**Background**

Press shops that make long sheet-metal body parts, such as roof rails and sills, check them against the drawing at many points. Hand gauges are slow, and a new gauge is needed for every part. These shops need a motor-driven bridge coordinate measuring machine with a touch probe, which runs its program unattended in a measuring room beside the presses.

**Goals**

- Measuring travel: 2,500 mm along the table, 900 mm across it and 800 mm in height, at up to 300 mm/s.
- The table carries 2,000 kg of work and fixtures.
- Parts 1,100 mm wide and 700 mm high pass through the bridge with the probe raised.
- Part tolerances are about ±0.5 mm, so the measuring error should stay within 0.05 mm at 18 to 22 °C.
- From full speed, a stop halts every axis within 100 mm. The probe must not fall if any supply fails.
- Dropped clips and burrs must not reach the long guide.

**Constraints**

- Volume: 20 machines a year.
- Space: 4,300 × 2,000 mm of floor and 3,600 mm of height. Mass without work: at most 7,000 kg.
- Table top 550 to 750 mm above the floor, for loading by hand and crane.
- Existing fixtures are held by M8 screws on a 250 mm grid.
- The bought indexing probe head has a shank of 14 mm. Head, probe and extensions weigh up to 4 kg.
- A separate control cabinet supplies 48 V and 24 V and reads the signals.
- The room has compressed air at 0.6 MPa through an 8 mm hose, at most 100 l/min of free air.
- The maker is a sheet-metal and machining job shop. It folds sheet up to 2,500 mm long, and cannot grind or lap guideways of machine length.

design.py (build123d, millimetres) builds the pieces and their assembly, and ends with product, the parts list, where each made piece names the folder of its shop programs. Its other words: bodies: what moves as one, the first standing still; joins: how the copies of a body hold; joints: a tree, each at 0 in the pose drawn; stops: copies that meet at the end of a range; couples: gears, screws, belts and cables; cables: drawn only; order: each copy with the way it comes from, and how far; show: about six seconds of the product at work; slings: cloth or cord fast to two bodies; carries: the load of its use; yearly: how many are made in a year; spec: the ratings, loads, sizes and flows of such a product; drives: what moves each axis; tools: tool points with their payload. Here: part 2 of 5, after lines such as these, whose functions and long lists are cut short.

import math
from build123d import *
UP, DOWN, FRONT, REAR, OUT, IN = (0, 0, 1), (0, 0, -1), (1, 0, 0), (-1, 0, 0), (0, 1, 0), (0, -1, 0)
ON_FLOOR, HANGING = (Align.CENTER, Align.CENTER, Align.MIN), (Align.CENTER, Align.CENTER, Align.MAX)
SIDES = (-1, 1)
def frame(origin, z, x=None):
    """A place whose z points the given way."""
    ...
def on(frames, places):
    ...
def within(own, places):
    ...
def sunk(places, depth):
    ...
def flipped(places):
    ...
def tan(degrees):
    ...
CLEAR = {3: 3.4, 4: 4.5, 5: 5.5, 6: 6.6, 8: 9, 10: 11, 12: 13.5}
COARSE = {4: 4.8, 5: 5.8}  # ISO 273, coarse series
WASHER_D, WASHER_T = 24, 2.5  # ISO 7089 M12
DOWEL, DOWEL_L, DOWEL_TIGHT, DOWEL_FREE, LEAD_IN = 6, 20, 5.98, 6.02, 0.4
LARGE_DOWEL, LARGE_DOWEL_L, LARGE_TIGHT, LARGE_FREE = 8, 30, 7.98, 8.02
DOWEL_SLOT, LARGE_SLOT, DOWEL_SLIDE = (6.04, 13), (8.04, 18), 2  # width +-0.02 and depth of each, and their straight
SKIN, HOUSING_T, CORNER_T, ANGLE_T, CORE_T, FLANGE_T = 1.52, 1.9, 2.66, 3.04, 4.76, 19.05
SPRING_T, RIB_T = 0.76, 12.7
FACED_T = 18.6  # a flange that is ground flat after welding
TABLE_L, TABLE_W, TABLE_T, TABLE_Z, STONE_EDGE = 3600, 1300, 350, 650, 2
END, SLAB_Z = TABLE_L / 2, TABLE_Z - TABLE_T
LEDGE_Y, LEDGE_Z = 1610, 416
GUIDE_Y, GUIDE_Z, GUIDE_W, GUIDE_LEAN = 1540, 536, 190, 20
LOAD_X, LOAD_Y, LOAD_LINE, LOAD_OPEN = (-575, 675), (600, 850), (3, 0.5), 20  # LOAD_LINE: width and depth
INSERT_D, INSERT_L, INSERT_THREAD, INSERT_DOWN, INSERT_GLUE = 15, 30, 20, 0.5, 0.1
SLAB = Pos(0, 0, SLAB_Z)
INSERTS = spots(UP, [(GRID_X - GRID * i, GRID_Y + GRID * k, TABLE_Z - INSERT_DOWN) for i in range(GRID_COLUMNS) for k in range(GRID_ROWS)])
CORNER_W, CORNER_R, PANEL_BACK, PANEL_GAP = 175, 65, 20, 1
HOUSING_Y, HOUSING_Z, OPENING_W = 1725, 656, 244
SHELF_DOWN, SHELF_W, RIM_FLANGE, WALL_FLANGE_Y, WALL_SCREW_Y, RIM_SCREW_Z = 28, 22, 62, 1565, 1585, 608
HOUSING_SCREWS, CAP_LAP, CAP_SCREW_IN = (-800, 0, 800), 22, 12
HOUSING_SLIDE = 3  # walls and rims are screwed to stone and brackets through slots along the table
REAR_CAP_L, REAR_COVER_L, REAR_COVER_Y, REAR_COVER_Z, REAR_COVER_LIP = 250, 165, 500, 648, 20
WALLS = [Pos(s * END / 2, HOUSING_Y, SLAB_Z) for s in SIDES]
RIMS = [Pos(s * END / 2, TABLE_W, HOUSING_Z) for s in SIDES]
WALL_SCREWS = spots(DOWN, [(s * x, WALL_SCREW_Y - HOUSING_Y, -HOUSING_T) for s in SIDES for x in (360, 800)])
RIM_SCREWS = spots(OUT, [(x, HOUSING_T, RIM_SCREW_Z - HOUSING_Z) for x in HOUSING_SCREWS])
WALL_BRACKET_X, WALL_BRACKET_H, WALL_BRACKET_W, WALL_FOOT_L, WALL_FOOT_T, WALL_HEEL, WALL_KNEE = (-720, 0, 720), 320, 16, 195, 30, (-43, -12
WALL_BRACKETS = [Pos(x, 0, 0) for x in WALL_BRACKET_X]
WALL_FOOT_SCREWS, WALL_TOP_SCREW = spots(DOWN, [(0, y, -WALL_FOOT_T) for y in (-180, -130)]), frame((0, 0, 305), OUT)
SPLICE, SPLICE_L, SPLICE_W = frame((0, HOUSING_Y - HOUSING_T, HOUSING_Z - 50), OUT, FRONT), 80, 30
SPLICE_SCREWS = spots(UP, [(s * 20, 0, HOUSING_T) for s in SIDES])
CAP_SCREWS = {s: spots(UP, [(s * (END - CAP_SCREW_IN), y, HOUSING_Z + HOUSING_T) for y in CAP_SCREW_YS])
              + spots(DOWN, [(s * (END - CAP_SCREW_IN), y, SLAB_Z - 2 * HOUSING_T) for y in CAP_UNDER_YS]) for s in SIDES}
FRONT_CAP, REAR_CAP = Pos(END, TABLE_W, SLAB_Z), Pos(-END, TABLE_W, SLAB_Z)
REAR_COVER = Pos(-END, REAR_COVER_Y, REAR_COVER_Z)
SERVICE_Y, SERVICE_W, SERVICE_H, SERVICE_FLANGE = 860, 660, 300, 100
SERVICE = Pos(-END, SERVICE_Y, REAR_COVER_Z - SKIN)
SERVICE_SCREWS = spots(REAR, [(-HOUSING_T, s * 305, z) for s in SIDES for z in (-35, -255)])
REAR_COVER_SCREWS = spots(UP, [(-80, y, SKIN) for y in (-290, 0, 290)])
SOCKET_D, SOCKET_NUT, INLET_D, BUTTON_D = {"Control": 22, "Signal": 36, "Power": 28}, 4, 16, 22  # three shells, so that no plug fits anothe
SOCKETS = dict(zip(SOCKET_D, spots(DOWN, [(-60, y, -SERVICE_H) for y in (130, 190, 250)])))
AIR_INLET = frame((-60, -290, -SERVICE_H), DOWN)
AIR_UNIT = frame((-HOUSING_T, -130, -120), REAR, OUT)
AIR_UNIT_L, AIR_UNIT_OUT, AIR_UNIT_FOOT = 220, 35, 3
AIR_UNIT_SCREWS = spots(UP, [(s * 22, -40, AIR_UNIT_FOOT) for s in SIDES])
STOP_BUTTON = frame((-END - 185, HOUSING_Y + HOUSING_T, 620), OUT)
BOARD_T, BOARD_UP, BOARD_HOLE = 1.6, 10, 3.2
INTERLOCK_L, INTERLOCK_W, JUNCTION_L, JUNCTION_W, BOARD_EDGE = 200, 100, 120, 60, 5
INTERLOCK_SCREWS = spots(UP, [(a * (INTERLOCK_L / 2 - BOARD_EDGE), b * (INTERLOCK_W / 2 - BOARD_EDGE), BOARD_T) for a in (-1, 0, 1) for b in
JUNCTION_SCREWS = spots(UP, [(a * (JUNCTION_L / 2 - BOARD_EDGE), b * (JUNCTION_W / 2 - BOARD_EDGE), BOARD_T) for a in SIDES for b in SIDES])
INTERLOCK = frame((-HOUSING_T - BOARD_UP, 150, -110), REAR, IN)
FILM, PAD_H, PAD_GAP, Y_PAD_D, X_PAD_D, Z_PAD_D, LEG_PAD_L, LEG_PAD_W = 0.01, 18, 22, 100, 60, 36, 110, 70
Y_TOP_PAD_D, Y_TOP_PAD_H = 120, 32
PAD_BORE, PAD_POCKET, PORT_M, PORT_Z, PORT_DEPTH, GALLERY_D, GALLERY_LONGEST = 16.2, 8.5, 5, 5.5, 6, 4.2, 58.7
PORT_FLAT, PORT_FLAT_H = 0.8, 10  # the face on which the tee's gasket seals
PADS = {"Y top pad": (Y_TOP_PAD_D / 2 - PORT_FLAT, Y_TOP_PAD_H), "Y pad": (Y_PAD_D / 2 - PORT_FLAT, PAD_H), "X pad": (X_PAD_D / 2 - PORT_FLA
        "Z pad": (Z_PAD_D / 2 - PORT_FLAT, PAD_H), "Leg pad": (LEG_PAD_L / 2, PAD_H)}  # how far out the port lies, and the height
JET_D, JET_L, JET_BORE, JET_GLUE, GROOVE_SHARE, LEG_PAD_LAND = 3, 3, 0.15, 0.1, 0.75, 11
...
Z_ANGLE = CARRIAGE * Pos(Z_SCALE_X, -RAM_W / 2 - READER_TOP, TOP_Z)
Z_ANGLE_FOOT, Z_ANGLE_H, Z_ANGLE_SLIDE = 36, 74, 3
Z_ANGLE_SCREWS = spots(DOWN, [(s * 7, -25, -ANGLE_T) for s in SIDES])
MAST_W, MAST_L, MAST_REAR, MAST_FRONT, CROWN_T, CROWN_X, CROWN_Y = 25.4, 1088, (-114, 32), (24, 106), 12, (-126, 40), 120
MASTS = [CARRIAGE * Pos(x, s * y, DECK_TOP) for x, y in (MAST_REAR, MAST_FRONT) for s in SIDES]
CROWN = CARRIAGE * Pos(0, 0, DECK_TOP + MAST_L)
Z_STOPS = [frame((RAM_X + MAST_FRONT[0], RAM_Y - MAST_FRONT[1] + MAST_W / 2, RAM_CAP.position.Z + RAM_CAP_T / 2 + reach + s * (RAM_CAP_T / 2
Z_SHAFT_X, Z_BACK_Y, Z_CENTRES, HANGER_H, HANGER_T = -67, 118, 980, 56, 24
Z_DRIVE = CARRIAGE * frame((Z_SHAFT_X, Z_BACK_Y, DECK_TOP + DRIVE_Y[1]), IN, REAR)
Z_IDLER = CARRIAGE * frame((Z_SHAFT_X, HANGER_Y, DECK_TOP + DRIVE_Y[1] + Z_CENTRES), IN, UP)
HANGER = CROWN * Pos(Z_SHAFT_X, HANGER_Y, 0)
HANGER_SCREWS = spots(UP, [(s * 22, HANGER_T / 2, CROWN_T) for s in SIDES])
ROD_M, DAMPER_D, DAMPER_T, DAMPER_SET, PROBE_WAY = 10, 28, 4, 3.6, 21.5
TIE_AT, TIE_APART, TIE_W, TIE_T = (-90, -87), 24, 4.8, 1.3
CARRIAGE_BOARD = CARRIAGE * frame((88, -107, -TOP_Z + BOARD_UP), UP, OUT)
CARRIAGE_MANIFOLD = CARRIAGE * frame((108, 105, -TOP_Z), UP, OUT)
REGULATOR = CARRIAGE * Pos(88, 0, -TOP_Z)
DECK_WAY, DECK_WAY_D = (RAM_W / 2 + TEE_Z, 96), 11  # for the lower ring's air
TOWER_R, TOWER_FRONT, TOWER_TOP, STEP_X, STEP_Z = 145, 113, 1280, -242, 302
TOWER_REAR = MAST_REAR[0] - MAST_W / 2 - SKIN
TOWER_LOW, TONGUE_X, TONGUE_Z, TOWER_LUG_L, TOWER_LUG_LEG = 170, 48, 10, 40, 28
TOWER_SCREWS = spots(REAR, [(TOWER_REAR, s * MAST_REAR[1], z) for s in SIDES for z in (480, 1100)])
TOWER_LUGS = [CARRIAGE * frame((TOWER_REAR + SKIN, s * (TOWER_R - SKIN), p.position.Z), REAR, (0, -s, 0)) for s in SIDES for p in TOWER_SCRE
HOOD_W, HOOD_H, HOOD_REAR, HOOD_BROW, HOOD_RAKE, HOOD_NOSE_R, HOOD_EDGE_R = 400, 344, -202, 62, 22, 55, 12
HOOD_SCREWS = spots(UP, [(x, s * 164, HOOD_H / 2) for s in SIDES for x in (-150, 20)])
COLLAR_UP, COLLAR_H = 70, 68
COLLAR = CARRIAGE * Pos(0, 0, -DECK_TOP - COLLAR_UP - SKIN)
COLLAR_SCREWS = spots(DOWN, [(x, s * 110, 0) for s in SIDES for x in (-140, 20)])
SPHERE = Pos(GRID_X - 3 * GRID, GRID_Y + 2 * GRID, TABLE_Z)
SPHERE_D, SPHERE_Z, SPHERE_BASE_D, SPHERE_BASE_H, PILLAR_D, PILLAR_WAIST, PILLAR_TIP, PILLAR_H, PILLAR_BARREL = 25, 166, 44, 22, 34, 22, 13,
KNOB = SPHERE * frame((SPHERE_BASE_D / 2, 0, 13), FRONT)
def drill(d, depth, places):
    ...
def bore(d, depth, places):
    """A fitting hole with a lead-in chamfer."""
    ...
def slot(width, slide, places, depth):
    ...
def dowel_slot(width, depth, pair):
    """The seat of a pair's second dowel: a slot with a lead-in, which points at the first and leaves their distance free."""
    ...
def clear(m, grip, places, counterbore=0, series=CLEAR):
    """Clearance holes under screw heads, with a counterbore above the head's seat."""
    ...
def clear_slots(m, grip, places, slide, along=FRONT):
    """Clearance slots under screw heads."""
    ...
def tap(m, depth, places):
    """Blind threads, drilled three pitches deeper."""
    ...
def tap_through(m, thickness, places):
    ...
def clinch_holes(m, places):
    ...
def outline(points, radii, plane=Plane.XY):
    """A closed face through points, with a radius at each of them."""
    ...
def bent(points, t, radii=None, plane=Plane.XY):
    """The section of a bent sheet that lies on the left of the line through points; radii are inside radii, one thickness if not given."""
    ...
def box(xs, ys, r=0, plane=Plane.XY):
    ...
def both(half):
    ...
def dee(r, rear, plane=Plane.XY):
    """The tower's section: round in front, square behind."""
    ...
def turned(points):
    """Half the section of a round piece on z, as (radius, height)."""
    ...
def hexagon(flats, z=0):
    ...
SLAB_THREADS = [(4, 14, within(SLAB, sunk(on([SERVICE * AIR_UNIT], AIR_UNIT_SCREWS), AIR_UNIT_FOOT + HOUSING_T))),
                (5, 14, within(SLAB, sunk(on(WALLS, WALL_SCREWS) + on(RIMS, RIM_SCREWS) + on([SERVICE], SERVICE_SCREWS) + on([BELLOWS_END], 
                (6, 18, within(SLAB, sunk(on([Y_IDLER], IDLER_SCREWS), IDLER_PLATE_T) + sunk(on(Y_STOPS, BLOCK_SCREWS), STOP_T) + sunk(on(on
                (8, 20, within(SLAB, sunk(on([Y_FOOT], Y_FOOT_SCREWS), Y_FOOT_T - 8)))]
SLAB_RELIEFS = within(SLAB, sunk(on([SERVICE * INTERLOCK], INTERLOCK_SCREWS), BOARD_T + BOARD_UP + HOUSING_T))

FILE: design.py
def make_table():
    """Lapped black granite, as it comes from the stone works with its small threaded bushes bonded in."""
    ledge, top, e = LEDGE_Z - SLAB_Z, GUIDE_Z - SLAB_Z, STONE_EDGE
    neck = GUIDE_W / 2 - (top - ledge) * tan(GUIDE_LEAN)
    section = [(e, 0), (LEDGE_Y, 0), (LEDGE_Y, ledge), (GUIDE_Y + neck, ledge), (GUIDE_Y + GUIDE_W / 2, top), (GUIDE_Y - GUIDE_W / 2, top),
               (GUIDE_Y - neck, ledge), (TABLE_W, ledge), (TABLE_W, TABLE_T), (e, TABLE_T), (0, TABLE_T - e), (0, e)]
    with BuildPart() as part:
        extrude(outline(section, [0] * len(section), Plane.YZ), END, both=True)
        chamfer([edge for edge in part.edges().group_by(Axis.X)[-1] if edge.center().Z > ledge + 1 and edge.center().Y > TABLE_W + 1], e)  # leads the pads onto the dovetail
        drill(INSERT_D + INSERT_GLUE, INSERT_L + INSERT_DOWN, within(SLAB, sunk(INSERTS, -INSERT_DOWN)))
        for m, depth, places in SLAB_THREADS:
            drill(m, depth, places)
        drill(10, 10, SLAB_RELIEFS)
        (rear, front), (near, far), (wide, deep) = LOAD_X, LOAD_Y, LOAD_LINE
        slot(wide, front - rear - LOAD_OPEN, [Pos((rear + front) / 2, y, TABLE_T) for y in LOAD_Y], deep)
        slot(wide, far - near - LOAD_OPEN, [Pos(x, (near + far) / 2, TABLE_T) * Rot(0, 0, 90) for x in LOAD_X], deep)
    return part.part


def make_guide_wall():
    top, lip = HOUSING_Z - SLAB_Z, GUIDE_Y + OPENING_W / 2 - HOUSING_Y
    shelf, slit = top - SHELF_DOWN + HOUSING_T, RIB_T + HOUSING_SLIDE
    with BuildPart() as part:
        line = [(WALL_FLANGE_Y - HOUSING_Y, -HOUSING_T), (0, -HOUSING_T), (0, top), (lip, top), (lip, shelf), (lip - SHELF_W, shelf)]
        extrude(bent(line, HOUSING_T, plane=Plane.YZ), END / 2, both=True)
        for x in WALL_BRACKET_X:
            extrude(box((x - slit / 2, x + slit / 2), (-WALL_FOOT_L, WALL_HEEL[1] + 1)), -HOUSING_T, mode=Mode.SUBTRACT)
        clear_slots(5, HOUSING_T, WALL_SCREWS + on(WALL_BRACKETS, [WALL_TOP_SCREW]), HOUSING_SLIDE)
        clear(4, HOUSING_T, within(WALLS[1], Y_CHAIN_SCREWS) + [wall.inverse() * SPLICE * p for wall, p in zip(WALLS, SPLICE_SCREWS)])
        clinch_holes(4, [p for s, wall in zip(SIDES, WALLS) for p in within(wall, sunk(CAP_SCREWS[s][1:], HOUSING_T))])
    return part.part


def make_wall_bracket():
    """Its foot lies under the stone, flush in a slit of the wall's floor."""
    (toe, heel), (low, high), back = WALL_HEEL, WALL_KNEE, -HOUSING_T
    section = [(-WALL_FOOT_L, -WALL_FOOT_T), (heel, -WALL_FOOT_T), (heel, 4), (back, 14), (back, WALL_BRACKET_H), (back - WALL_BRACKET_W, WALL_BRACKET_H),
               (back - WALL_BRACKET_W, high), (toe, low), (toe, 0), (-WALL_FOOT_L, 0)]
    with BuildPart() as part:
        extrude(outline(section, [3, 12, 3, 3, 3, 3, 12, 12, 4, 3], Plane.YZ), RIB_T / 2, both=True)
        clear(6, WALL_FOOT_T, WALL_FOOT_SCREWS)
        tap_through(5, WALL_BRACKET_W, sunk([WALL_TOP_SCREW], HOUSING_T))
    return part.part


def make_wall_splice():
    with BuildPart() as part:
        extrude(box(both(SPLICE_L / 2), both(SPLICE_W / 2), 3), -HOUSING_T)
        clinch_holes(4, sunk(SPLICE_SCREWS, HOUSING_T))
    return part.part


def make_guide_rim():
    lip, shelf = GUIDE_Y - OPENING_W / 2 - TABLE_W, HOUSING_T - SHELF_DOWN
    with BuildPart() as part:
        line = [(lip + SHELF_W, shelf), (lip, shelf), (lip, 0), (0, 0), (0, -RIM_FLANGE)]
        extrude(bent(line, HOUSING_T, plane=Plane.YZ), END / 2, both=True)
        clear_slots(5, HOUSING_T, RIM_SCREWS, HOUSING_SLIDE)
        clinch_holes(4, [p for s, rim in zip(SIDES, RIMS) for p in within(rim, sunk(CAP_SCREWS[s][:1], HOUSING_T))])
    return part.part


CAP_LOW, CAP_HIGH, CAP_W = -2 * HOUSING_T, HOUSING_Z + HOUSING_T - SLAB_Z, HOUSING_Y + HOUSING_T - TABLE_W
CAP_CLEAR = 2 * HOUSING_T


def make_front_cap():
    with BuildPart() as part:
        line = [(-CAP_LAP, CAP_LOW), (CAP_CLEAR, CAP_LOW), (CAP_CLEAR, CAP_HIGH), (-CAP_LAP, CAP_HIGH)]
        extrude(bent(line, HOUSING_T, plane=Plane.XZ), -CAP_W)
        clear(4, HOUSING_T, within(FRONT_CAP, CAP_SCREWS[1]))
    return part.part


def make_rear_cap():
    with BuildPart() as part:
        line = [(CAP_LAP, CAP_HIGH), (-REAR_CAP_L, CAP_HIGH), (-REAR_CAP_L, CAP_LOW), (CAP_LAP, CAP_LOW)]
        extrude(bent(line, HOUSING_T, [8, 8], Plane.XZ), -CAP_W)
        clear(4, HOUSING_T, within(REAR_CAP, CAP_SCREWS[-1]))
    return part.part


def cap_end(front):
    rear, low, high = HOUSING_T - REAR_CAP_L, CAP_LOW + HOUSING_T, CAP_HIGH - HOUSING_T
    return outline([(rear, low), (front, low), (front, high), (rear, high)], [8, 0, 0, 8], Plane.XZ)


CAP_OUTER_END = REAR_CAP * Pos(0, CAP_W - HOUSING_T, 0)


def make_cap_outer_end():
    with BuildPart() as part:
        extrude(cap_end(0), -HOUSING_T)
        drill(BUTTON_D + 0.3, HOUSING_T, within(CAP_OUTER_END, [STOP_BUTTON]))
    return part.part


def make_cap_inner_end():
    with BuildPart() as part:
        extrude(cap_end(-REAR_COVER_L), -HOUSING_T)
    return part.part


REAR_COVER_H = REAR_COVER_Z - SLAB_Z


def make_rear_cover():
    with BuildPart() as part:
        line = [(0, 0), (-REAR_COVER_L, 0), (-REAR_COVER_L, -REAR_COVER_H), (REAR_COVER_LIP - REAR_COVER_L, -REAR_COVER_H)]
        extrude(bent(line, SKIN, plane=Plane.XZ), REAR_COVER_Y - TABLE_W + PANEL_GAP)
        clear(4, SKIN, within(REAR_COVER, on([SERVICE], REAR_COVER_SCREWS)))
    return part.part


def make_rear_cover_end():
    rear, low = SKIN - REAR_COVER_L, SKIN - REAR_COVER_H
    with BuildPart() as part:
        extrude(outline([(rear, low), (0, low), (0, -SKIN), (rear, -SKIN)], [SKIN, 0, 0, SKIN], Plane.XZ), -SKIN)
    return part.part


def make_service_panel():
    with BuildPart() as part:
        line = [(-SERVICE_FLANGE, -SERVICE_H), (0, -SERVICE_H), (0, 0), (-SERVICE_FLANGE, 0)]
        extrude(bent(line, HOUSING_T, plane=Plane.XZ), SERVICE_W / 2, both=True)
        clear(5, HOUSING_T, SERVICE_SCREWS, series=COARSE)
        for use, socket in SOCKETS.items():
            drill(SOCKET_D[use] + 0.3, HOUSING_T, [socket])
        drill(INLET_D + 0.3, HOUSING_T, [AIR_INLET])
        clinch_holes(4, sunk(REAR_COVER_SCREWS, SKIN))
        clear(4, HOUSING_T, sunk(on([AIR_UNIT], AIR_UNIT_SCREWS), AIR_UNIT_FOOT), series=COARSE)
        clinch_holes(3, sunk(on([INTERLOCK], INTERLOCK_SCREWS), BOARD_T + BOARD_UP))
    return part.part


def board(length, width, screws):
    with BuildPart() as part:
        extrude(box(both(length / 2), both(width / 2)), BOARD_T)
        drill(BOARD_HOLE, BOARD_T, screws)
    return part.part


def make_interlock_board():
    return board(INTERLOCK_L, INTERLOCK_W, INTERLOCK_SCREWS)


def make_junction_board():
    return board(JUNCTION_L, JUNCTION_W, JUNCTION_SCREWS)


SPIGOT_D, SPIGOT_L, SPHERE_STUD = 16, 14, 14


def make_sphere_base():
    """Screws into a table insert; the pillar turns in it and is locked by the knob."""
    r = SPHERE_BASE_D / 2
    with BuildPart() as part:
        revolve(turned([(0, -SPHERE_STUD), (3.2, -SPHERE_STUD), (4, 0.8 - SPHERE_STUD), (4, -2.5), (3.1, -2.5), (3.1, 0), (r, 0), (r, SPHERE_BASE_H - 1), (r - 1, SPHERE_BASE_H), (0, SPHERE_BASE_H)]))
        bore(SPIGOT_D, SPIGOT_L + 1, [Pos(0, 0, SPHERE_BASE_H)])
        drill(5, r - SPIGOT_D / 2 + 1, within(SPHERE, [KNOB]))
    return part.part


def make_sphere_pillar():
    low, high = PILLAR_BARREL
    r = SPIGOT_D / 2 - 0.02
    with BuildPart() as part:
        revolve(turned([(0, -SPIGOT_L), (r - 0.5, -SPIGOT_L), (r, 0.5 - SPIGOT_L), (r, 0), (PILLAR_WAIST / 2, 0), (PILLAR_D / 2, low), (PILLAR_D / 2, high), (PILLAR_TIP / 2, PILLAR_H), (0, PILLAR_H)]))
        tap(6, 12, [Pos(0, 0, PILLAR_H)])
    return part.part


# ---------------------------------------------------------------- air pads, reduction units, links and stops

def grooves(r, straight, deep=GROOVE):
    """V grooves in the face: a ring of radius r, drawn out by a straight to each side, and a cross."""
    def vee(middle, plane):
        return outline([(middle - 2 * deep, -deep), (middle + 2 * deep, -deep), (middle, deep)], [0] * 3, plane)
    extrude(vee(0, Plane.YZ), r + straight, both=True, mode=Mode.SUBTRACT)
    extrude(vee(0, Plane.XZ), r, both=True, mode=Mode.SUBTRACT)
    if not straight:
        revolve(vee(r, Plane.XZ.rotated((0, 0, 45))), mode=Mode.SUBTRACT)
    for s in SIDES if straight else ():
        revolve(vee(-s * r, Plane.YZ.offset(s * straight)), Axis((s * straight, 0, 0), UP), 180, mode=Mode.SUBTRACT)
        extrude(vee(s * r, Plane.YZ), straight, both=True, mode=Mode.SUBTRACT)


def air_passages(reach, high):
    """The ball seat's bore, the keeper's thread, the port and gallery, and the jet's seat in the middle of the lapped face."""
    port, gallery = [frame((reach, 0, PORT_Z), FRONT)], min(reach + 1, GALLERY_LONGEST)
    bore(PAD_BORE, PAD_POCKET, [Pos(0, 0, high)])
    tap(3, 6.5, sunk([KEEPER_SCREW], SPRING_T - high))
    drill(PORT_M, PORT_DEPTH, port)
    drill(GALLERY_D, gallery, port)
    with Locations(frame((reach - gallery, 0, PORT_Z), REAR)):
        Cone(GALLERY_D / 2, 0, GALLERY_D / 2 / tan(59), align=ON_FLOOR, mode=Mode.SUBTRACT)
    drill(JET_D + JET_GLUE, PORT_Z, [frame((0, 0, 0), DOWN)])


def round_pad(d, high=PAD_H, groove=GROOVE):
    r = d / 2
    with BuildPart() as part:
        revolve(turned([(0, 0), (r - 0.3, 0), (r, 0.3), (r, high - 3), (r - 3, high), (0, high)]))
        extrude(box((r - PORT_FLAT, r + 1), both(r)), PORT_FLAT_H, mode=Mode.SUBTRACT)
        air_passages(r - PORT_FLAT, high)
        grooves(GROOVE_SHARE * r, 0, groove)
    return part.part


def make_y_top_pad():
    return round_pad(Y_TOP_PAD_D, Y_TOP_PAD_H)


def make_y_pad():
    return round_pad(Y_PAD_D)


def make_x_pad():
    return round_pad(X_PAD_D)


def make_z_pad():
    return round_pad(Z_PAD_D, groove=Z_GROOVE)


LEG_GROOVE = (LEG_PAD_W / 2 - LEG_PAD_LAND, (LEG_PAD_L - LEG_PAD_W) / 2)


def make_leg_pad():
    with BuildPart() as part:
        extrude(box(both(LEG_PAD_L / 2), both(LEG_PAD_W / 2), 10), PAD_H)
        air_passages(*PADS["Leg pad"])
        grooves(*LEG_GROOVE)
    return part.part


def seat(thick, cone):
    r, mouth = SEAT_D / 2, SEAT_RELIEF / 2
    with BuildPart() as part:
        revolve(turned([(mouth, 0), (r, 0), (r, thick - 0.4), (r - 0.4, thick), (cone, thick), (mouth, thick - cone + mouth)]))
    return part.part


def make_ball_seat():
    return seat(*SEATS["Ball seat"])


def make_spring_seat():
    """Lower by about the height of the disc springs under it."""
    return seat(*SEATS["Spring seat"])


def make_pad_keeper():
    """A fork on the pad's back that lies loose in the groove behind the ball: the pad tilts and springs, but stays on its stud."""
    with BuildPart() as part:
        extrude(box(KEEPER_X, both(KEEPER_W / 2), 1.5), SPRING_T)
        slot(KEEPER_SLOT, KEEPER_W, [Pos(KEEPER_W / 2, 0, SPRING_T)], SPRING_T)
        clear(3, SPRING_T, [KEEPER_SCREW])
    return part.part


def make_ball_stud():
    r, ball = STUD_M / 2, STUD_BALL / 2
    with BuildPart() as part:
        Sphere(ball)
        revolve(turned([(0, 0), (ball, 0), (ball, STUD_NECK), (r - 1, STUD_NECK), (r, STUD_NECK + 1), (r, STUD_L - 1), (r - 1, STUD_L), (0, STUD_L)]))
        revolve(box((STUD_GROOVE_D / 2, r), STUD_GROOVE, plane=Plane.XZ), mode=Mode.SUBTRACT)
        drill(*STUD_PILOT, [Pos(0, 0, STUD_L)])
        extrude(hexagon(STUD_KEY, STUD_L), -STUD_SOCKET, mode=Mode.SUBTRACT)
    return part.part


def stud_holes(own, pads, gap, thickness):
    """The mouths of the studs' threads in the piece that carries those pads."""
    return within(own, sunk(pads, -gap - thickness))


def drive_plate_holes():
    """The bearings' seat, and the slots in which the motor slides to tighten its belt."""
    bore(BEARING_SEAT, DRIVE_T - BEARING_Z, [Pos(0, 0, DRIVE_T)])
    drill(BEARING_LIP, DRIVE_T, [Pos(0, 0, DRIVE_T)])
    slot(MOTOR_PILOT + 0.4, MOTOR_SLIDE, [MOTOR_SEAT], DRIVE_THIN)
    slot(CLEAR[5], MOTOR_SLIDE, [Pos(p.position.X, p.position.Y, DRIVE_THIN) for p in MOTOR_SCREWS], DRIVE_THIN)


def make_drive_plate():
    """For X it is screwed on through its face, for Z down through its two ears."""
    (left, right), (top, foot), ear = DRIVE_X, DRIVE_Y, DRIVE_Y[1] - EAR_T
    step = [(DRIVE_STEP_X, top - 1), (right + 1, top - 1), (right + 1, foot + 1), (EAR_X[1], foot + 1), (EAR_X[1], ear), (DRIVE_STEP_X, ear)]
    with BuildPart() as part:
        extrude(outline([(left, top), (right, top), (right, foot), (EAR_X[0], foot), (EAR_X[0], ear), (left, ear)], [4, 4, 4, 1, 1, EAR_R]), DRIVE_T)
        extrude(outline(step, [0, 0, 0, 0, 1, EAR_R], Plane.XY.offset(DRIVE_THIN)), DRIVE_T, mode=Mode.SUBTRACT)
        drive_plate_holes()
        clear(6, DRIVE_T, sunk(DRIVE_FACE_HOLES, -DRIVE_T))
        clear(6, EAR_T, EAR_SCREWS)
        tap(4, 10, sunk(RETAINER_SCREWS, ANGLE_T))
    return part.part


def make_y_drive_plate():
    with BuildPart() as part:
        extrude(box((-YOKE_W / 2, DRIVE_X[1]), DRIVE_Y, 4), DRIVE_T)
        extrude(box((DRIVE_STEP_X, DRIVE_X[1] + 1), (DRIVE_Y[0] - 1, DRIVE_Y[1] + 1), plane=Plane.XY.offset(DRIVE_THIN)), DRIVE_T, mode=Mode.SUBTRACT)
        drive_plate_holes()
        tap(6, 16, sunk(YOKE_SCREWS, YOKE_TOP - DRIVE_T))
        bore(DOWEL_TIGHT, DRIVE_T, YOKE_DOWELS)
        tap(8, 18, DRIVE_FOOT_HOLES)
    return part.part


def make_outboard_bracket():
    """A yoke round the Y pulley, open toward the belt, with the shaft's second bearing in its cheek."""
    r = YOKE_ROOM / 2
    with BuildPart() as part:
        extrude(box(both(YOKE_W / 2), (DRIVE_Y[0], YOKE_FRONT), 4, Plane.XY.offset(DRIVE_T)), YOKE_TOP - DRIVE_T)
        extrude(outline([(-r, -r), (r, -r), (r, YOKE_FRONT + 1), (-r, YOKE_FRONT + 1)], [r, r, 0, 0]), YOKE_CHEEK, mode=Mode.SUBTRACT)
        cheek = flipped([Pos(0, 0, YOKE_CHEEK)])
        bore(OUTBOARD_SEAT, OUTBOARD_Z + OUTBOARD_W + END_FLOAT - YOKE_CHEEK, cheek)
        drill(OUTBOARD_LIP, YOKE_TOP - YOKE_CHEEK, cheek)
        clear(6, YOKE_TOP - DRIVE_T, YOKE_SCREWS)
        bore(DOWEL_FREE, DOWEL_L / 2 + 3, flipped(YOKE_DOWELS))
    return part.part

def shaft(far_end):
    """From the large pulley's end up to the collar, and on through the points of the far end."""
    r, journal, low = SHAFT_D / 2, JOURNAL_D / 2, SHAFT_Z[0]
    with BuildPart() as part:
        revolve(turned([(0, low), (r - 0.5, low), (r, low + 0.5), (r, JOURNAL_Z[0]), (journal, JOURNAL_Z[0]), (journal, COLLAR_Z[0]), (COLLAR_D / 2, COLLAR_Z[0]), *far_end]))
        slot(KEY_W, KEY_L - KEY_W, sunk(KEYS, -KEY_W), KEY_W)
    return part.part


def make_drive_shaft():
    r, journal, high = SHAFT_D / 2, JOURNAL_D / 2, SHAFT_Z[1]
    return shaft([(COLLAR_D / 2, COLLAR_Z[1]), (journal, COLLAR_Z[1]), (journal, JOURNAL_Z[1]), (r, JOURNAL_Z[1]), (r, high - 0.5), (r - 0.5, high), (0, high)])


def make_y_drive_shaft():
    r, journal = SHAFT_D / 2, OUTBOARD_JOURNAL_D / 2
    return shaft([(COLLAR_D / 2, PULLEY_Z), (r, PULLEY_Z), (r, OUTBOARD_Z), (journal, OUTBOARD_Z), (journal, Y_SHAFT_END - 0.5), (journal - 0.5, Y_SHAFT_END), (0, Y_SHAFT_END)])


def make_bearing_retainer():
    with BuildPart() as part:
        Cylinder(RETAINER_D / 2, ANGLE_T, align=ON_FLOOR)
        drill(BEARING_LIP, ANGLE_T, [Pos(0, 0, ANGLE_T)])
        clear(4, ANGLE_T, within(Pos(0, 0, DRIVE_T), RETAINER_SCREWS))
    return part.part


def make_idler_plate():
    """Slides on its two screws; a set screw bears on each to draw the belt tight."""
    with BuildPart() as part:
        extrude(box(both(IDLER_PLATE_L / 2), both(IDLER_PLATE_W / 2), 3), IDLER_PLATE_T)
        slot(CLEAR[6], IDLER_SLIDE, IDLER_SCREWS, IDLER_PLATE_T)
        tap_through(8, IDLER_PLATE_T, [Pos(0, 0, IDLER_PLATE_T)])
        drill(5, (IDLER_PLATE_L - IDLER_SLIDE) / 2, TENSION_SCREWS)
    return part.part


def make_drive_spacer():
    with BuildPart() as part:
        Cylinder(SPACER_D / 2, DRIVE_SPACER_L, align=ON_FLOOR)
        clear(6, DRIVE_SPACER_L, [Pos(0, 0, DRIVE_SPACER_L)])
    return part.part


def make_idler_block():
    with BuildPart() as part:
        extrude(box(IDLER_BLOCK_X, both(IDLER_PLATE_W / 2), 3), IDLER_BLOCK_L)
        clear(6, IDLER_BLOCK_GRIP, IDLER_BLOCK_SCREWS, IDLER_BLOCK_L - IDLER_BLOCK_GRIP)
        tap(6, 16, sunk(IDLER_SCREWS, IDLER_PLATE_T - IDLER_BLOCK_L))
    return part.part


def make_belt_jaw():
    """Six of the belt's teeth lie in its grooves, and the ribs between them squeeze the belt against the leaf."""
    with BuildPart() as part:
        extrude(box(both(JAW_L / 2), both(JAW_W / 2), 2), -JAW_T)
        Box(JAW_L + 2, JAW_SLOT, JAW_GRIP, align=HANGING, mode=Mode.SUBTRACT)
        slot(JAW_GROOVE, Y_BELT_W, [Pos((k - (JAW_TEETH - 1) / 2) * BELT_PITCH, 0) * Rot(0, 0, 90) for k in range(JAW_TEETH)], BELT_T + 0.1)
        tap_through(4, JAW_T, sunk(JAW_SCREWS, LEAF_T + ANGLE_T))
    return part.part


def make_jaw_plate():
    with BuildPart() as part:
        extrude(box(both(JAW_L / 2), both(JAW_W / 2), 2), ANGLE_T)
        clear(4, ANGLE_T, sunk(JAW_SCREWS, LEAF_T))
    return part.part


def make_link_leaf():
    """Stiff along the belt and soft across it, so that only the pull reaches the slide."""
    with BuildPart() as part:
        extrude(box((-JAW_L / 2, LEAF_REACH + 8), both(JAW_W / 2), 2), LEAF_T)
        with Locations(*[((JAW_L / 2 + LEAF_REACH - 8) / 2, s * JAW_W / 2, 0) for s in SIDES]):
            Cylinder((JAW_W - LEAF_WAIST) / 2 - 4, 3 * LEAF_T, mode=Mode.SUBTRACT)
        clear(4, LEAF_T, sunk(JAW_SCREWS, ANGLE_T) + LEAF_SCREWS)
    return part.part


def make_stop_block():
    with BuildPart() as part:
        extrude(box((-STOP_FOOT, 0), both(STOP_W / 2), 2), STOP_H)
        extrude(box((-STOP_FOOT - 1, -STOP_T), both(STOP_W), plane=Plane.XY.offset(STOP_T)), STOP_H, mode=Mode.SUBTRACT)
        clear(5, STOP_T, STOP_SCREWS)
        tap_through(BUFFER_M, STOP_T, [BUFFER_SEAT])
        tap_through(SWITCH_M, STOP_T, [SWITCH_SEAT])
    return part.part


def absorber_block(axis):
    high = ABSORBERS[axis][2] + BLOCK_OVER
    with BuildPart() as part:
        extrude(box(BLOCK_Y, (0, high), 1, Plane.YZ), -BLOCK_FOOT)
        extrude(box((-BLOCK_FOOT - 1, -BLOCK_WALL), (BLOCK_Y[0] - 1, BLOCK_Y[1] + 1), plane=Plane.XY.offset(STOP_T)), high, mode=Mode.SUBTRACT)
        clear(6, STOP_T, BLOCK_SCREWS)
        tap_through(ABSORBER_M, BLOCK_WALL, [ABSORBER_SEATS[axis]])
        tap_through(SWITCH_M, BLOCK_WALL, [SWITCH_SEATS[axis]])
    return part.part


def make_y_stop_block():
    return absorber_block("Y")


def make_x_stop_block():
    return absorber_block("X")


def reader_seat(gap):
    """Milled to the thickness that sets the read head's gap."""
    with BuildPart() as part:
        extrude(box(both(READER_L / 2), both(READER_W / 2), 2), gap - READER_TOP)
        clear(3, gap - READER_TOP, sunk(READER_HOLES, 2 * READER_TOP - gap))
    return part.part


def make_reader_shim():
    return reader_seat(PAD_GAP)


def make_reader_block():
    return reader_seat(SADDLE_GAP)


# ---------------------------------------------------------------- bridge

SADDLE_STUDS = stud_holes(SADDLE, Y_TOP_PADS, SADDLE_GAP, SADDLE_T)
SADDLE_DOWELS = within(SADDLE, on([CORE_FOOT], CORE_DOWELS))
Y_READER_SCREWS = sunk(on([Y_READER], READER_HOLES), READER_TOP - SADDLE_GAP - SADDLE_T / 2)


def make_saddle():
    with BuildPart() as part:
        extrude(box(both(SADDLE_L / 2), both(SADDLE_W / 2), 12), SADDLE_T)
        extrude(box(both(WAY_L / 2), WAY_Y, 12), SADDLE_T, mode=Mode.SUBTRACT)  # cable way
        tap_through(STUD_M, SADDLE_T, SADDLE_STUDS)
        clear(10, SADDLE_T, within(SADDLE, on(BRACKETS, BRACKET_SCREWS)))
        clear(6, SADDLE_T, within(SADDLE, on([Y_POST], Y_POST_SCREWS)))
        clear(3, SADDLE_T / 2, within(SADDLE, Y_READER_SCREWS), SADDLE_T / 2)
        bore(DOWEL_FREE, SADDLE_T, within(SADDLE, flipped(on(BRACKETS, BRACKET_DOWELS))))
        bore(LARGE_FREE, SADDLE_T, SADDLE_DOWELS[:1])
        dowel_slot(*LARGE_SLOT, SADDLE_DOWELS)
        tap_through(12, SADDLE_T, within(SADDLE, sunk(on([CORE_FOOT], CORE_BOLTS), FACED_T)))
        tap(5, 12, within(SADDLE, sunk(on(BELLOWS_ANGLES, BELLOWS_SCREWS) + on([Y_ARM], Y_ARM_SCREWS), HOUSING_T)))
        tap(4, 12, within(SADDLE, sunk(on([Y_MANIFOLD], MANIFOLD_SCREWS), MANIFOLD_H)))
    return part.part


BRACKET_STUD = sunk([FLANK], -PAD_GAP - BRACKET_T)


def make_pad_bracket():
    """Reaches under the dovetail, parallel to its flank."""
    def corner(down, out):
        p = (FLANK * Pos(0, down, out)).position
        return p.Y, p.Z
    (y, z), (near, far) = corner(0, PAD_GAP), BRACKET_Y
    section = [(near, 0), (near, z + (near - y) / tan(GUIDE_LEAN)), corner(BRACKET_TOE, PAD_GAP), corner(BRACKET_TOE, PAD_GAP + BRACKET_T), corner(-BRACKET_TOE, PAD_GAP + BRACKET_T), (far, -BRACKET_H), (far, 0)]
    with BuildPart() as part:
        extrude(outline(section, [0, 12, 3, 3, 12, 6, 0], Plane.YZ), BRACKET_W / 2, both=True)
        tap_through(STUD_M, BRACKET_T, BRACKET_STUD)
        tap(10, 25, sunk(BRACKET_SCREWS, SADDLE_T))
        bore(DOWEL_TIGHT, DOWEL_L / 2 + 3, BRACKET_DOWELS)
    return part.part


def make_y_link_post():
    near, far = Y_POST_Y
    with BuildPart() as part:
        section = [(-JAW_W / 2, 0), (far - 20, 0), (far, Y_POST_H - 30), (far, Y_POST_H), (near, Y_POST_H), (near, Y_POST_TOE), (-JAW_W / 2, Y_POST_TOE)]
        extrude(outline(section, [0, 6, 6, 0, 0, 12, 3], Plane.YZ), POST_T / 2, both=True)
        tap(4, 12, within(Y_POST, sunk(on([Y_LINK], LEAF_SCREWS), LEAF_T)))
        tap(6, 20, sunk(Y_POST_SCREWS, SADDLE_T))
    return part.part


def make_y_drive_foot():
    with BuildPart() as part:
        extrude(box(both(Y_FOOT_L / 2), both(Y_FOOT_W / 2), 5), Y_FOOT_T)
        clear(8, Y_FOOT_T - 8, Y_FOOT_SCREWS, 8)
        clear(8, Y_FOOT_T - 9, within(Y_FOOT, sunk(on([Y_DRIVE], DRIVE_FOOT_HOLES), 9 - Y_FOOT_T)), 9)
    return part.part


def make_y_cable_arm():
    with BuildPart() as part:
        extrude(bent([(-Y_ARM_SHELF, -Y_ARM_H), (HOUSING_T, -Y_ARM_H), (HOUSING_T, 0)], HOUSING_T, plane=Plane.YZ), Y_ARM_W / 2, both=True)
        clear(5, HOUSING_T, Y_ARM_SCREWS)
        clear(4, HOUSING_T, within(Y_ARM, Y_DRIVER_SCREWS))
    return part.part


def make_bellows_angle():
    with BuildPart() as part:
        extrude(bent([(-28, 0), (0, 0), (0, BELLOWS_Z + BELLOWS_H - SADDLE_TOP)], HOUSING_T, plane=Plane.XZ), BELLOWS_LIP / 2 - 4, both=True)
        clear(5, HOUSING_T, BELLOWS_SCREWS)
    return part.part


def make_bellows_end():
    with BuildPart() as part:
        extrude(box(both(BELLOWS_LIP / 2 - 4), (-BELLOWS_END_DOWN, BELLOWS_Z + BELLOWS_H - GUIDE_Z), 3), HOUSING_T)
        clear(5, HOUSING_T, BELLOWS_END_SCREWS)
    return part.part


def make_core_foot():
    with BuildPart() as part:
        extrude(box(both(CORE_FOOT_L / 2), both(CORE_FOOT_W / 2), 10), FACED_T)
        extrude(box(both(WAY_L / 2), CORE_WAY_Y, 12), FACED_T, mode=Mode.SUBTRACT)
        clear(12, FACED_T, CORE_BOLTS)
        bore(LARGE_TIGHT, FACED_T, flipped(CORE_DOWELS))
        drill(60, FACED_T, [Pos(s * 120, 0, FACED_T) for s in SIDES])
    return part.part


CORE_SIDES = [CORE * Pos(0, y, 0) for y in (-CORE_W / 2, CORE_W / 2 - CORE_T)]


def core_side(own, screws):
    with BuildPart() as part:
        extrude(outline([(CORE_LOW[0], 0), (CORE_LOW[1], 0), (CORE_HIGH[1], CORE_H), (CORE_HIGH[0], CORE_H)], [0] * 4, Plane.XZ), -CORE_T)
        tap_through(5, CORE_T, within(own, sunk(on([COLUMN], screws), SKIN + SHELL_UP)))
    return part.part


def make_core_inner_side():
    return core_side(CORE_SIDES[0], SHELL_INNER_SCREWS)


def make_core_outer_side():
    return core_side(CORE_SIDES[1], SHELL_OUTER_SCREWS)


WEB_LEANS = [math.atan2(high - low, CORE_H) for low, high in zip(CORE_LOW, CORE_HIGH)]
CORE_WEBS = [CORE * Pos((low + high) / 2 - s * CORE_T, 0, CORE_H / 2) * Rot(0, math.degrees(lean), 0) for s, low, high, lean in zip(SIDES, CORE_LOW, CORE_HIGH, WEB_LEANS)]


def core_web(lean):
    length = (CORE_H - CORE_T * abs(math.sin(lean))) / math.cos(lean)
    with BuildPart() as part:
        extrude(box(both(CORE_W / 2 - CORE_T), both(length / 2), plane=Plane.YZ), CORE_T / 2, both=True)
    return part.part


def make_core_rear_web():
    return core_web(WEB_LEANS[0])


def make_core_front_web():
    return core_web(WEB_LEANS[1])


def make_core_head():
    with BuildPart() as part:
        extrude(box(CORE_HEAD_X, both(CORE_FOOT_W / 2), 10), FACED_T)
        tap_through(12, FACED_T, within(CORE_HEAD, sunk(COLUMN_BOLTS, BEAM_H - BOLT_DOWN)))
        tap_through(5, FACED_T, within(CORE_HEAD, sunk(COLUMN_TRAY_SCREWS, HOUSING_T)))
        bore(LARGE_TIGHT, FACED_T, within(CORE_HEAD, COLUMN_DOWELS))
        drill(RISER_D, FACED_T, within(CORE_HEAD, [Pos(*RISER, BEAM_Z)]))
    return part.part


SHELL_SIDES = [COLUMN * Pos(0, y, 0) for y in (-COLUMN_W / 2, COLUMN_W / 2 - SKIN)]
SHELL_R = 4


def shell_side(own, screws, lugs=()):
    radii = [0, SHELL_R + SKIN, SHELL_R, 0, 0, BACK_R + SKIN, SHELL_R, SHELL_R + SKIN, 0]
    with BuildPart() as part:
        extrude(outline(COLUMN_FRONT + COLUMN_BACK, radii, Plane.XZ), -SKIN)
        clear(5, SKIN, within(own, on([COLUMN], screws)))
        if lugs:
            clear(4, SKIN, within(own, on(lugs, [LUG_SCREW])))
    return part.part


def make_shell_inner_side():
    return shell_side(SHELL_SIDES[0], SHELL_INNER_SCREWS)


def make_shell_outer_side():
    """A lid: with it off, the rest of the shell draws away over the table."""
    return shell_side(SHELL_SIDES[1], SHELL_OUTER_SCREWS, SHELL_LUGS)


def make_shell_lug():
    with BuildPart() as part:
        extrude(outline([(0, -LUG_W / 2), (LUG_W, -LUG_W / 2), (LUG_W, LUG_W / 2), (0, LUG_W / 2)], [0, 4, 4, 0]), -HOUSING_T)
        clinch_holes(4, sunk([LUG_SCREW], SKIN))
    return part.part


def make_shell_front():
    with BuildPart() as part:
        extrude(bent(COLUMN_FRONT, SKIN, [SHELL_R, SHELL_R], Plane.XZ), COLUMN_W / 2 - SKIN, both=True)
    return part.part


def make_shell_back():
    with BuildPart() as part:
        extrude(bent(COLUMN_BACK, SKIN, [BACK_R, SHELL_R, SHELL_R], Plane.XZ), COLUMN_W / 2 - SKIN, both=True)
    return part.part


def make_leg():
    with BuildPart() as part:
        with BuildSketch():
            RectangleRounded(LEG_L, LEG_W, LEG_R)
            RectangleRounded(LEG_L - 2 * LEG_WALL, LEG_W - 2 * LEG_WALL, LEG_R - LEG_WALL, mode=Mode.SUBTRACT)
        extrude(amount=BEAM_Z - LEG_Z)
        drill(LEG_WINDOW_D, LEG_WALL, within(LEG, [LEG_WINDOW]))
    return part.part


def make_leg_head():
    with BuildPart() as part:
        extrude(box(both(LEG_L / 2 - LEG_WALL - LEG_PLAY), both(LEG_W / 2 - LEG_WALL - LEG_PLAY), 5), FACED_T)
        tap_through(12, FACED_T, within(LEG_HEAD, sunk(LEG_BOLTS, BEAM_H - BOLT_DOWN)))
        tap_through(5, FACED_T, within(LEG_HEAD, sunk(LEG_TRAY_SCREWS, HOUSING_T)))
        bore(LARGE_TIGHT, FACED_T, within(LEG_HEAD, LEG_DOWELS))
        drill(8.5, FACED_T, within(LEG_HEAD, [Pos(*LEG_HOSE, BEAM_Z)]))
    return part.part


LEG_STUD = stud_holes(LEG_FOOT, [LEG_PAD], PAD_GAP, FLANGE_T)


def make_leg_foot():
    with BuildPart() as part:
        extrude(box(both(LEG_FOOT_L / 2), both(LEG_W / 2 - LEG_WALL - LEG_PLAY), 3), FLANGE_T)
        tap_through(STUD_M, FLANGE_T, LEG_STUD)
    return part.part


BEAM_THREADS = [(6, 20, within(BEAM, sunk(on([X_DRIVE], DRIVE_FACE_HOLES), DRIVE_SPACER_L) + sunk(on([IDLER_BLOCK], IDLER_BLOCK_SCREWS), IDLER_BLOCK_GRIP))),
                (6, 18, within(BEAM, sunk(on(X_STOPS, BLOCK_SCREWS), STOP_T))),
                (3, 10, within(BEAM, sunk(on([BRIDGE_BOARD], JUNCTION_SCREWS), BOARD_T + BOARD_UP)))]


def make_beam():
    """Lapped black granite with bonded bushes: threaded ones, and a round and a slotted one for each pair of dowels."""
    with BuildPart() as part:
        Box(BEAM_T, BEAM_L, BEAM_H, align=(Align.CENTER, Align.MIN, Align.MIN))
        chamfer(part.edges(), 1)
        mouths = within(BEAM, sunk(LEG_BOLTS + COLUMN_BOLTS, -BOLT_DOWN))
        clear(12, BEAM_H, mouths)
        drill(WASHER_D + 2, BOLT_DOWN + WASHER_T, mouths)
        for dowels in (LEG_DOWELS, COLUMN_DOWELS):
            seats = within(BEAM, flipped(dowels))
            bore(LARGE_FREE, LARGE_DOWEL_L / 2 + 3, seats[:1])
            dowel_slot(*LARGE_SLOT, seats)
        for m, depth, places in BEAM_THREADS:
            drill(m, depth, places)
    return part.part


def make_scale_strip():
    """The trim along the beam's front; the scale itself lies on the stone behind."""
    with BuildPart() as part:
        extrude(box(both(BEAM_L / 2 - 1), both(STRIP_W / 2), 1), STRIP_T)
    return part.part


def make_cable_tray():
    """Stays on the bridge with the chain and the cables when the beam cover is taken off."""
    rear = SKIN - BEAM_COVER_L
    with BuildPart() as part:
        extrude(bent([(rear, TRAY_LIP), (rear, 0), (0, 0)], HOUSING_T, plane=Plane.XZ.offset(-TRAY_END)), 2 * TRAY_END - BEAM_L)
        extrude(box((-TRAY_SLOT, 10), TRAY_SLOT_Y, 5), HOUSING_T, mode=Mode.SUBTRACT)  # the carriage runs in this slot
        clear(5, HOUSING_T, within(BEAM_COVER, COLUMN_TRAY_SCREWS))
        clear_slots(5, HOUSING_T, within(BEAM_COVER, LEG_TRAY_SCREWS), TRAY_SLIDE, OUT)
        drill(RISER_D + 0.8, HOUSING_T, within(BEAM_COVER, [Pos(*RISER, BEAM_Z + HOUSING_T)]))
        clear(4, HOUSING_T, within(BEAM_COVER, X_CHAIN_SCREWS))
        drill(11, HOUSING_T, within(BEAM_COVER, sunk(X_DRIVER_SCREWS, -2 * X_CHAIN_R)))  # for the key that fixes the chain's driver
        clinch_holes(4, sunk(BEAM_COVER_SCREWS, SKIN))
    return part.part


def make_beam_cover():
    with BuildPart() as part:
        line = [(-BEAM_COVER_TOP, BEAM_H), (-BEAM_COVER_L, BEAM_H), (-BEAM_COVER_L, 0)]
        extrude(bent(line, SKIN, [BEAM_COVER_R - SKIN], Plane.XZ), -BEAM_L)
        clear(4, SKIN, BEAM_COVER_SCREWS)
    return part.part


def make_beam_cover_end():
    rear, top = SKIN - BEAM_COVER_L, BEAM_H - SKIN
    with BuildPart() as part:
        extrude(outline([(rear, 0), (0, 0), (0, top), (rear, top)], [0, 0, 0, BEAM_COVER_R - SKIN], Plane.XZ), -SKIN)
    return part.part


# ---------------------------------------------------------------- carriage and tower

TOP_STUDS, BOTTOM_STUDS = stud_holes(TOP_DECK, X_TOP_PADS, PAD_GAP, DECK_T), stud_holes(BOTTOM_DECK, X_BOTTOM_PADS, PAD_GAP, DECK_T)
MAST_FOOT_SCREWS = sunk(on(MASTS, [Rot(180, 0, 0)]), -DECK_GRIP)
MAST_HEAD_SCREWS = sunk(MASTS, -MAST_L - CROWN_T)
Z_DRIVE_SCREWS = on([Z_DRIVE], EAR_SCREWS)


def deck_holes(own, side, ring, studs):
    """What both decks have: the ram's window, the studs' threads, and the fixings of the plates and the ring."""
    extrude(box(both(RAM_WINDOW / 2), both(RAM_WINDOW / 2), 10), DECK_T, mode=Mode.SUBTRACT)
    tap_through(STUD_M, DECK_T, studs)
    clear(8, DECK_GRIP, within(own, DECK_SCREWS[side]), DECK_T - DECK_GRIP)
    drill(DOWEL_FREE, DECK_T, within(own, sunk(DECK_DOWELS[side], -DECK_T)))
    dowel_slot(*DOWEL_SLOT, DECK_REAR_DOWELS[side])
    drill(DOWEL_TIGHT, DECK_T, within(own, sunk(on([ring], RING_DOWELS), -DECK_T)))
    tap_through(6, DECK_T, within(own, sunk(on([ring], RING_SCREWS), RING_H)))


def make_top_deck():
    (rear, front), nose = DECK_X, RING_IN + PLATE_T + 2
    corners = [(rear, -DECK_Y), (front, -DECK_Y), (front, -nose), (DECK_NOSE, -nose), (DECK_NOSE, nose), (front, nose), (front, DECK_Y), (rear, DECK_Y)]
    with BuildPart() as part:
        extrude(outline(corners, [8, 8, 10, 12, 12, 10, 8, 8]), DECK_T)
        deck_holes(TOP_DECK, 1, RINGS[0], TOP_STUDS)
        clear(8, DECK_GRIP, within(TOP_DECK, MAST_FOOT_SCREWS), DECK_T - DECK_GRIP)
        tap(6, 17, within(TOP_DECK, sunk(Z_DRIVE_SCREWS, EAR_T)))
        tap(4, 12, within(TOP_DECK, sunk(on([CARRIAGE], HOOD_SCREWS), HOOD_H / 2 - DECK_TOP) + sunk(on([Z_ANGLE], Z_ANGLE_SCREWS), ANGLE_T)))
    return part.part

def make_bottom_deck():
    with BuildPart() as part:
        extrude(box((DECK_X[0], DECK_SHELF), both(DECK_Y), 8), DECK_T)
        deck_holes(BOTTOM_DECK, -1, RINGS[1], BOTTOM_STUDS)
        drill(DECK_WAY_D, DECK_T, [Pos(*DECK_WAY, DECK_T)])
        tap(5, 12, within(BOTTOM_DECK, sunk(on([COLLAR], COLLAR_SCREWS), SKIN + COLLAR_UP)))
        tap(4, 12, within(BOTTOM_DECK, sunk(on([CARRIAGE_MANIFOLD], MANIFOLD_SCREWS), MANIFOLD_H) + sunk(on([REGULATOR], REGULATOR_SCREWS), 3)))
        tap(3, 9, within(BOTTOM_DECK, sunk(on([CARRIAGE_BOARD], JUNCTION_SCREWS), BOARD_T + BOARD_UP)))
    return part.part


FRONT_STUDS, REAR_STUDS = stud_holes(FRONT_PLATES[1], X_FRONT_PADS[2:], PAD_GAP, PLATE_T), stud_holes(REAR_PLATE, X_REAR_PADS, PAD_GAP, PLATE_T)
X_READER_SCREWS = sunk(on([X_READER], READER_HOLES), READER_TOP - PAD_GAP - PLATE_T)


def make_front_plate():
    with BuildPart() as part:
        extrude(box(both(FRONT_PLATE_W / 2), both(TOP_Z), 1), PLATE_T)
        tap_through(STUD_M, PLATE_T, FRONT_STUDS)
        tap(8, 20, FRONT_EDGE_HOLES[-1] + FRONT_EDGE_HOLES[1])
        bore(DOWEL_TIGHT, DOWEL_L / 2 + 3, FRONT_DOWELS[-1] + FRONT_DOWELS[1])
    return part.part


def make_rear_plate():
    with BuildPart() as part:
        extrude(box(both(REAR_PLATE_W / 2), both(TOP_Z), 1), PLATE_T)
        for x in (-80, 80 - REAR_WINDOW[0]):
            extrude(box((x, x + REAR_WINDOW[0]), both(REAR_WINDOW[1] / 2), 12), PLATE_T, mode=Mode.SUBTRACT)
        tap_through(STUD_M, PLATE_T, REAR_STUDS)
        clear(3, PLATE_T, within(REAR_PLATE, X_READER_SCREWS))
        tap_through(5, PLATE_T, within(REAR_PLATE, sunk(on([X_POST], X_POST_SCREWS), X_POST_X[1] - X_POST_X[0]) + sunk(on([X_ARM], X_ARM_SCREWS), HOUSING_T)))
        tap(8, 20, REAR_EDGE_HOLES[-1] + REAR_EDGE_HOLES[1])
        bore(DOWEL_TIGHT, DOWEL_L / 2 + 3, REAR_DOWELS[-1] + REAR_DOWELS[1])
    return part.part


def make_x_link_post():
    with BuildPart() as part:
        extrude(box(X_POST_X, (0, X_POST_H), 1, Plane.XZ), POST_T / 2, both=True)
        tap(4, 12, within(X_POST, sunk(on([X_LINK], LEAF_SCREWS), LEAF_T)))
        clear(5, X_POST_X[1] - X_POST_X[0], X_POST_SCREWS)
    return part.part


def make_x_cable_arm():
    with BuildPart() as part:
        extrude(bent([(-X_ARM_L, -X_ARM_H), (0, -X_ARM_H), (0, 0)], HOUSING_T, plane=Plane.XZ), X_ARM_W / 2, both=True)
        clear(5, HOUSING_T, X_ARM_SCREWS)
        clear(4, HOUSING_T, within(X_ARM, X_DRIVER_SCREWS))
    return part.part


RING_STUDS = stud_holes(Pos(), RING_FRONT + RING_SIDES + RING_REAR, PAD_GAP, PLATE_T)


def make_ram_ring():
    with BuildPart() as part:
        extrude(box(both(RING_IN + PLATE_T), both(RING_IN + PLATE_T), 12), RING_H)
        extrude(box(both(RING_IN), both(RING_IN), RING_CORNER), RING_H, mode=Mode.SUBTRACT)
        tap_through(STUD_M, PLATE_T, RING_STUDS)
        clear(6, RING_H, RING_SCREWS)
        bore(DOWEL_FREE, DOWEL_L / 2 + 3, RING_DOWELS)
    return part.part


def make_z_reader_angle():
    with BuildPart() as part:
        extrude(bent([(0, -Z_ANGLE_H), (0, 0), (-Z_ANGLE_FOOT, 0)], ANGLE_T, plane=Plane.YZ), READER_W / 2, both=True)
        slot(CLEAR[4], Z_ANGLE_SLIDE, [Pos(p.position.X, p.position.Y) * Rot(0, 0, 90) for p in Z_ANGLE_SCREWS], ANGLE_T)  # to set the read head's gap
        clear(3, ANGLE_T, within(Z_ANGLE, sunk(on([Z_READER], READER_HOLES), -ANGLE_T)))
    return part.part


def mast(side_holes):
    with BuildPart() as part:
        Box(MAST_W, MAST_W, MAST_L, align=ON_FLOOR)
        tap(8, 23, [Rot(180, 0, 0)])
        tap(8, 17, [Pos(0, 0, MAST_L)])
        tap(5, 14, side_holes)
    return part.part


def make_rear_mast():
    return mast(within(MASTS[0], sunk(on([CARRIAGE], TOWER_SCREWS[:2]), SKIN)))


def make_front_mast():
    return mast(within(MASTS[2], sunk(on(Z_STOPS, STOP_SCREWS), STOP_T)))


def make_tower_plate():
    with BuildPart() as part:
        extrude(box(CROWN_X, both(CROWN_Y), 8), CROWN_T)
        drill(ROD_M + 3, CROWN_T, [Pos(0, 0, CROWN_T)])
        clear(8, CROWN_T, within(CROWN, MAST_HEAD_SCREWS))
        clear(6, CROWN_T, within(CROWN, on([HANGER], HANGER_SCREWS)))
        drill(7, CROWN_T, within(CROWN, sunk(on([Z_IDLER], TENSION_SCREWS), Z_IDLER.position.Z + IDLER_PLATE_L / 2 - CROWN.position.Z - CROWN_T)))  # for the key that tightens the belt
        drill(5.5, CROWN_T, [Pos(TIE_AT[0], TIE_AT[1] + s * TIE_APART / 2, CROWN_T) for s in SIDES])  # for a cable tie
    return part.part


def make_idler_hanger():
    with BuildPart() as part:
        extrude(box(both(IDLER_PLATE_W / 2), (-HANGER_H, 0), 1, Plane.XZ), -HANGER_T)
        tap(6, 16, sunk(HANGER_SCREWS, CROWN_T))
        tap_through(6, HANGER_T, within(HANGER, sunk(on([Z_IDLER], IDLER_SCREWS), IDLER_PLATE_T)))
    return part.part


def make_damping_ring():
    with BuildPart() as part:
        Cylinder(DAMPER_D / 2, DAMPER_T, align=ON_FLOOR)
        drill(ROD_M + 0.4, DAMPER_T, [Pos(0, 0, DAMPER_T)])
    return part.part


def dee_wrap(rear, low):
    return bent([(rear, -TOWER_R), (TOWER_FRONT, -TOWER_R), (TOWER_FRONT, TOWER_R), (rear, TOWER_R)], SKIN, [TOWER_R - SKIN] * 2, Plane.XY.offset(low))


def make_tower_wrap():
    """Round in front; its sides run back into the step, and a tongue fills the hood's notch. It is screwed to the back, and draws off forward."""
    half = math.degrees(math.acos((TONGUE_X - TOWER_FRONT + TOWER_R) / TOWER_R))
    centre = TOWER_FRONT - TOWER_R
    fan = [(centre, 0), (centre + 2 * TOWER_R / tan(half), 2 * TOWER_R), (STEP_X - 1, 2 * TOWER_R), (STEP_X - 1, -2 * TOWER_R), (centre + 2 * TOWER_R / tan(half), -2 * TOWER_R)]
    with BuildPart() as part:
        extrude(dee_wrap(STEP_X, TONGUE_Z), TOWER_TOP - TONGUE_Z)
        extrude(outline(fan, [0] * 5), TOWER_LOW, mode=Mode.SUBTRACT)
        extrude(box((STEP_X - 1, TOWER_REAR), (STEP_Z, TOWER_TOP + 1), plane=Plane.XZ), TOWER_R + 1, both=True, mode=Mode.SUBTRACT)
        extrude(box((STEP_X - 1, HOOD_REAR + 1), (0, HOOD_H / 2), plane=Plane.XZ), TOWER_R + 1, both=True, mode=Mode.SUBTRACT)
    return part.part


def make_tower_lug():
    with BuildPart() as part:
        extrude(bent([(LUG_W, 0), (0, 0), (0, -TOWER_LUG_LEG)], HOUSING_T, plane=Plane.XZ), TOWER_LUG_L / 2, both=True)
        clinch_holes(4, sunk([LUG_SCREW], SKIN))
    return part.part


def make_tower_back():
    with BuildPart() as part:
        line = [(TOWER_REAR, TOWER_TOP - SKIN), (TOWER_REAR, STEP_Z), (STEP_X, STEP_Z), (STEP_X, HOOD_H / 2)]
        extrude(bent(line, SKIN, plane=Plane.XZ), TOWER_R - SKIN, both=True)
        clear(5, SKIN, TOWER_SCREWS)
        clear(4, SKIN, within(CARRIAGE, on(TOWER_LUGS, [LUG_SCREW])))
    return part.part


def make_tower_lid():
    with BuildPart() as part:
        extrude(dee(TOWER_R - SKIN, TOWER_REAR), SKIN)
    return part.part


def make_collar_wrap():
    with BuildPart() as part:
        extrude(dee_wrap(HOOD_REAR, 0), COLLAR_H)
    return part.part


def make_collar_floor():
    with BuildPart() as part:
        extrude(bent([(HOOD_REAR, COLLAR_H), (HOOD_REAR, 0), (TOWER_FRONT, 0)], SKIN, plane=Plane.XZ), TOWER_R, both=True)
        extrude(dee(TOWER_R - SKIN, HOOD_REAR - 1, Plane.XY.offset(-1)), COLLAR_H + 2, mode=Mode.INTERSECT)
        extrude(box(both(RAM_W / 2 + 4), both(RAM_W / 2 + 4), 4), SKIN, mode=Mode.SUBTRACT)
        clear(5, SKIN, COLLAR_SCREWS)
    return part.part
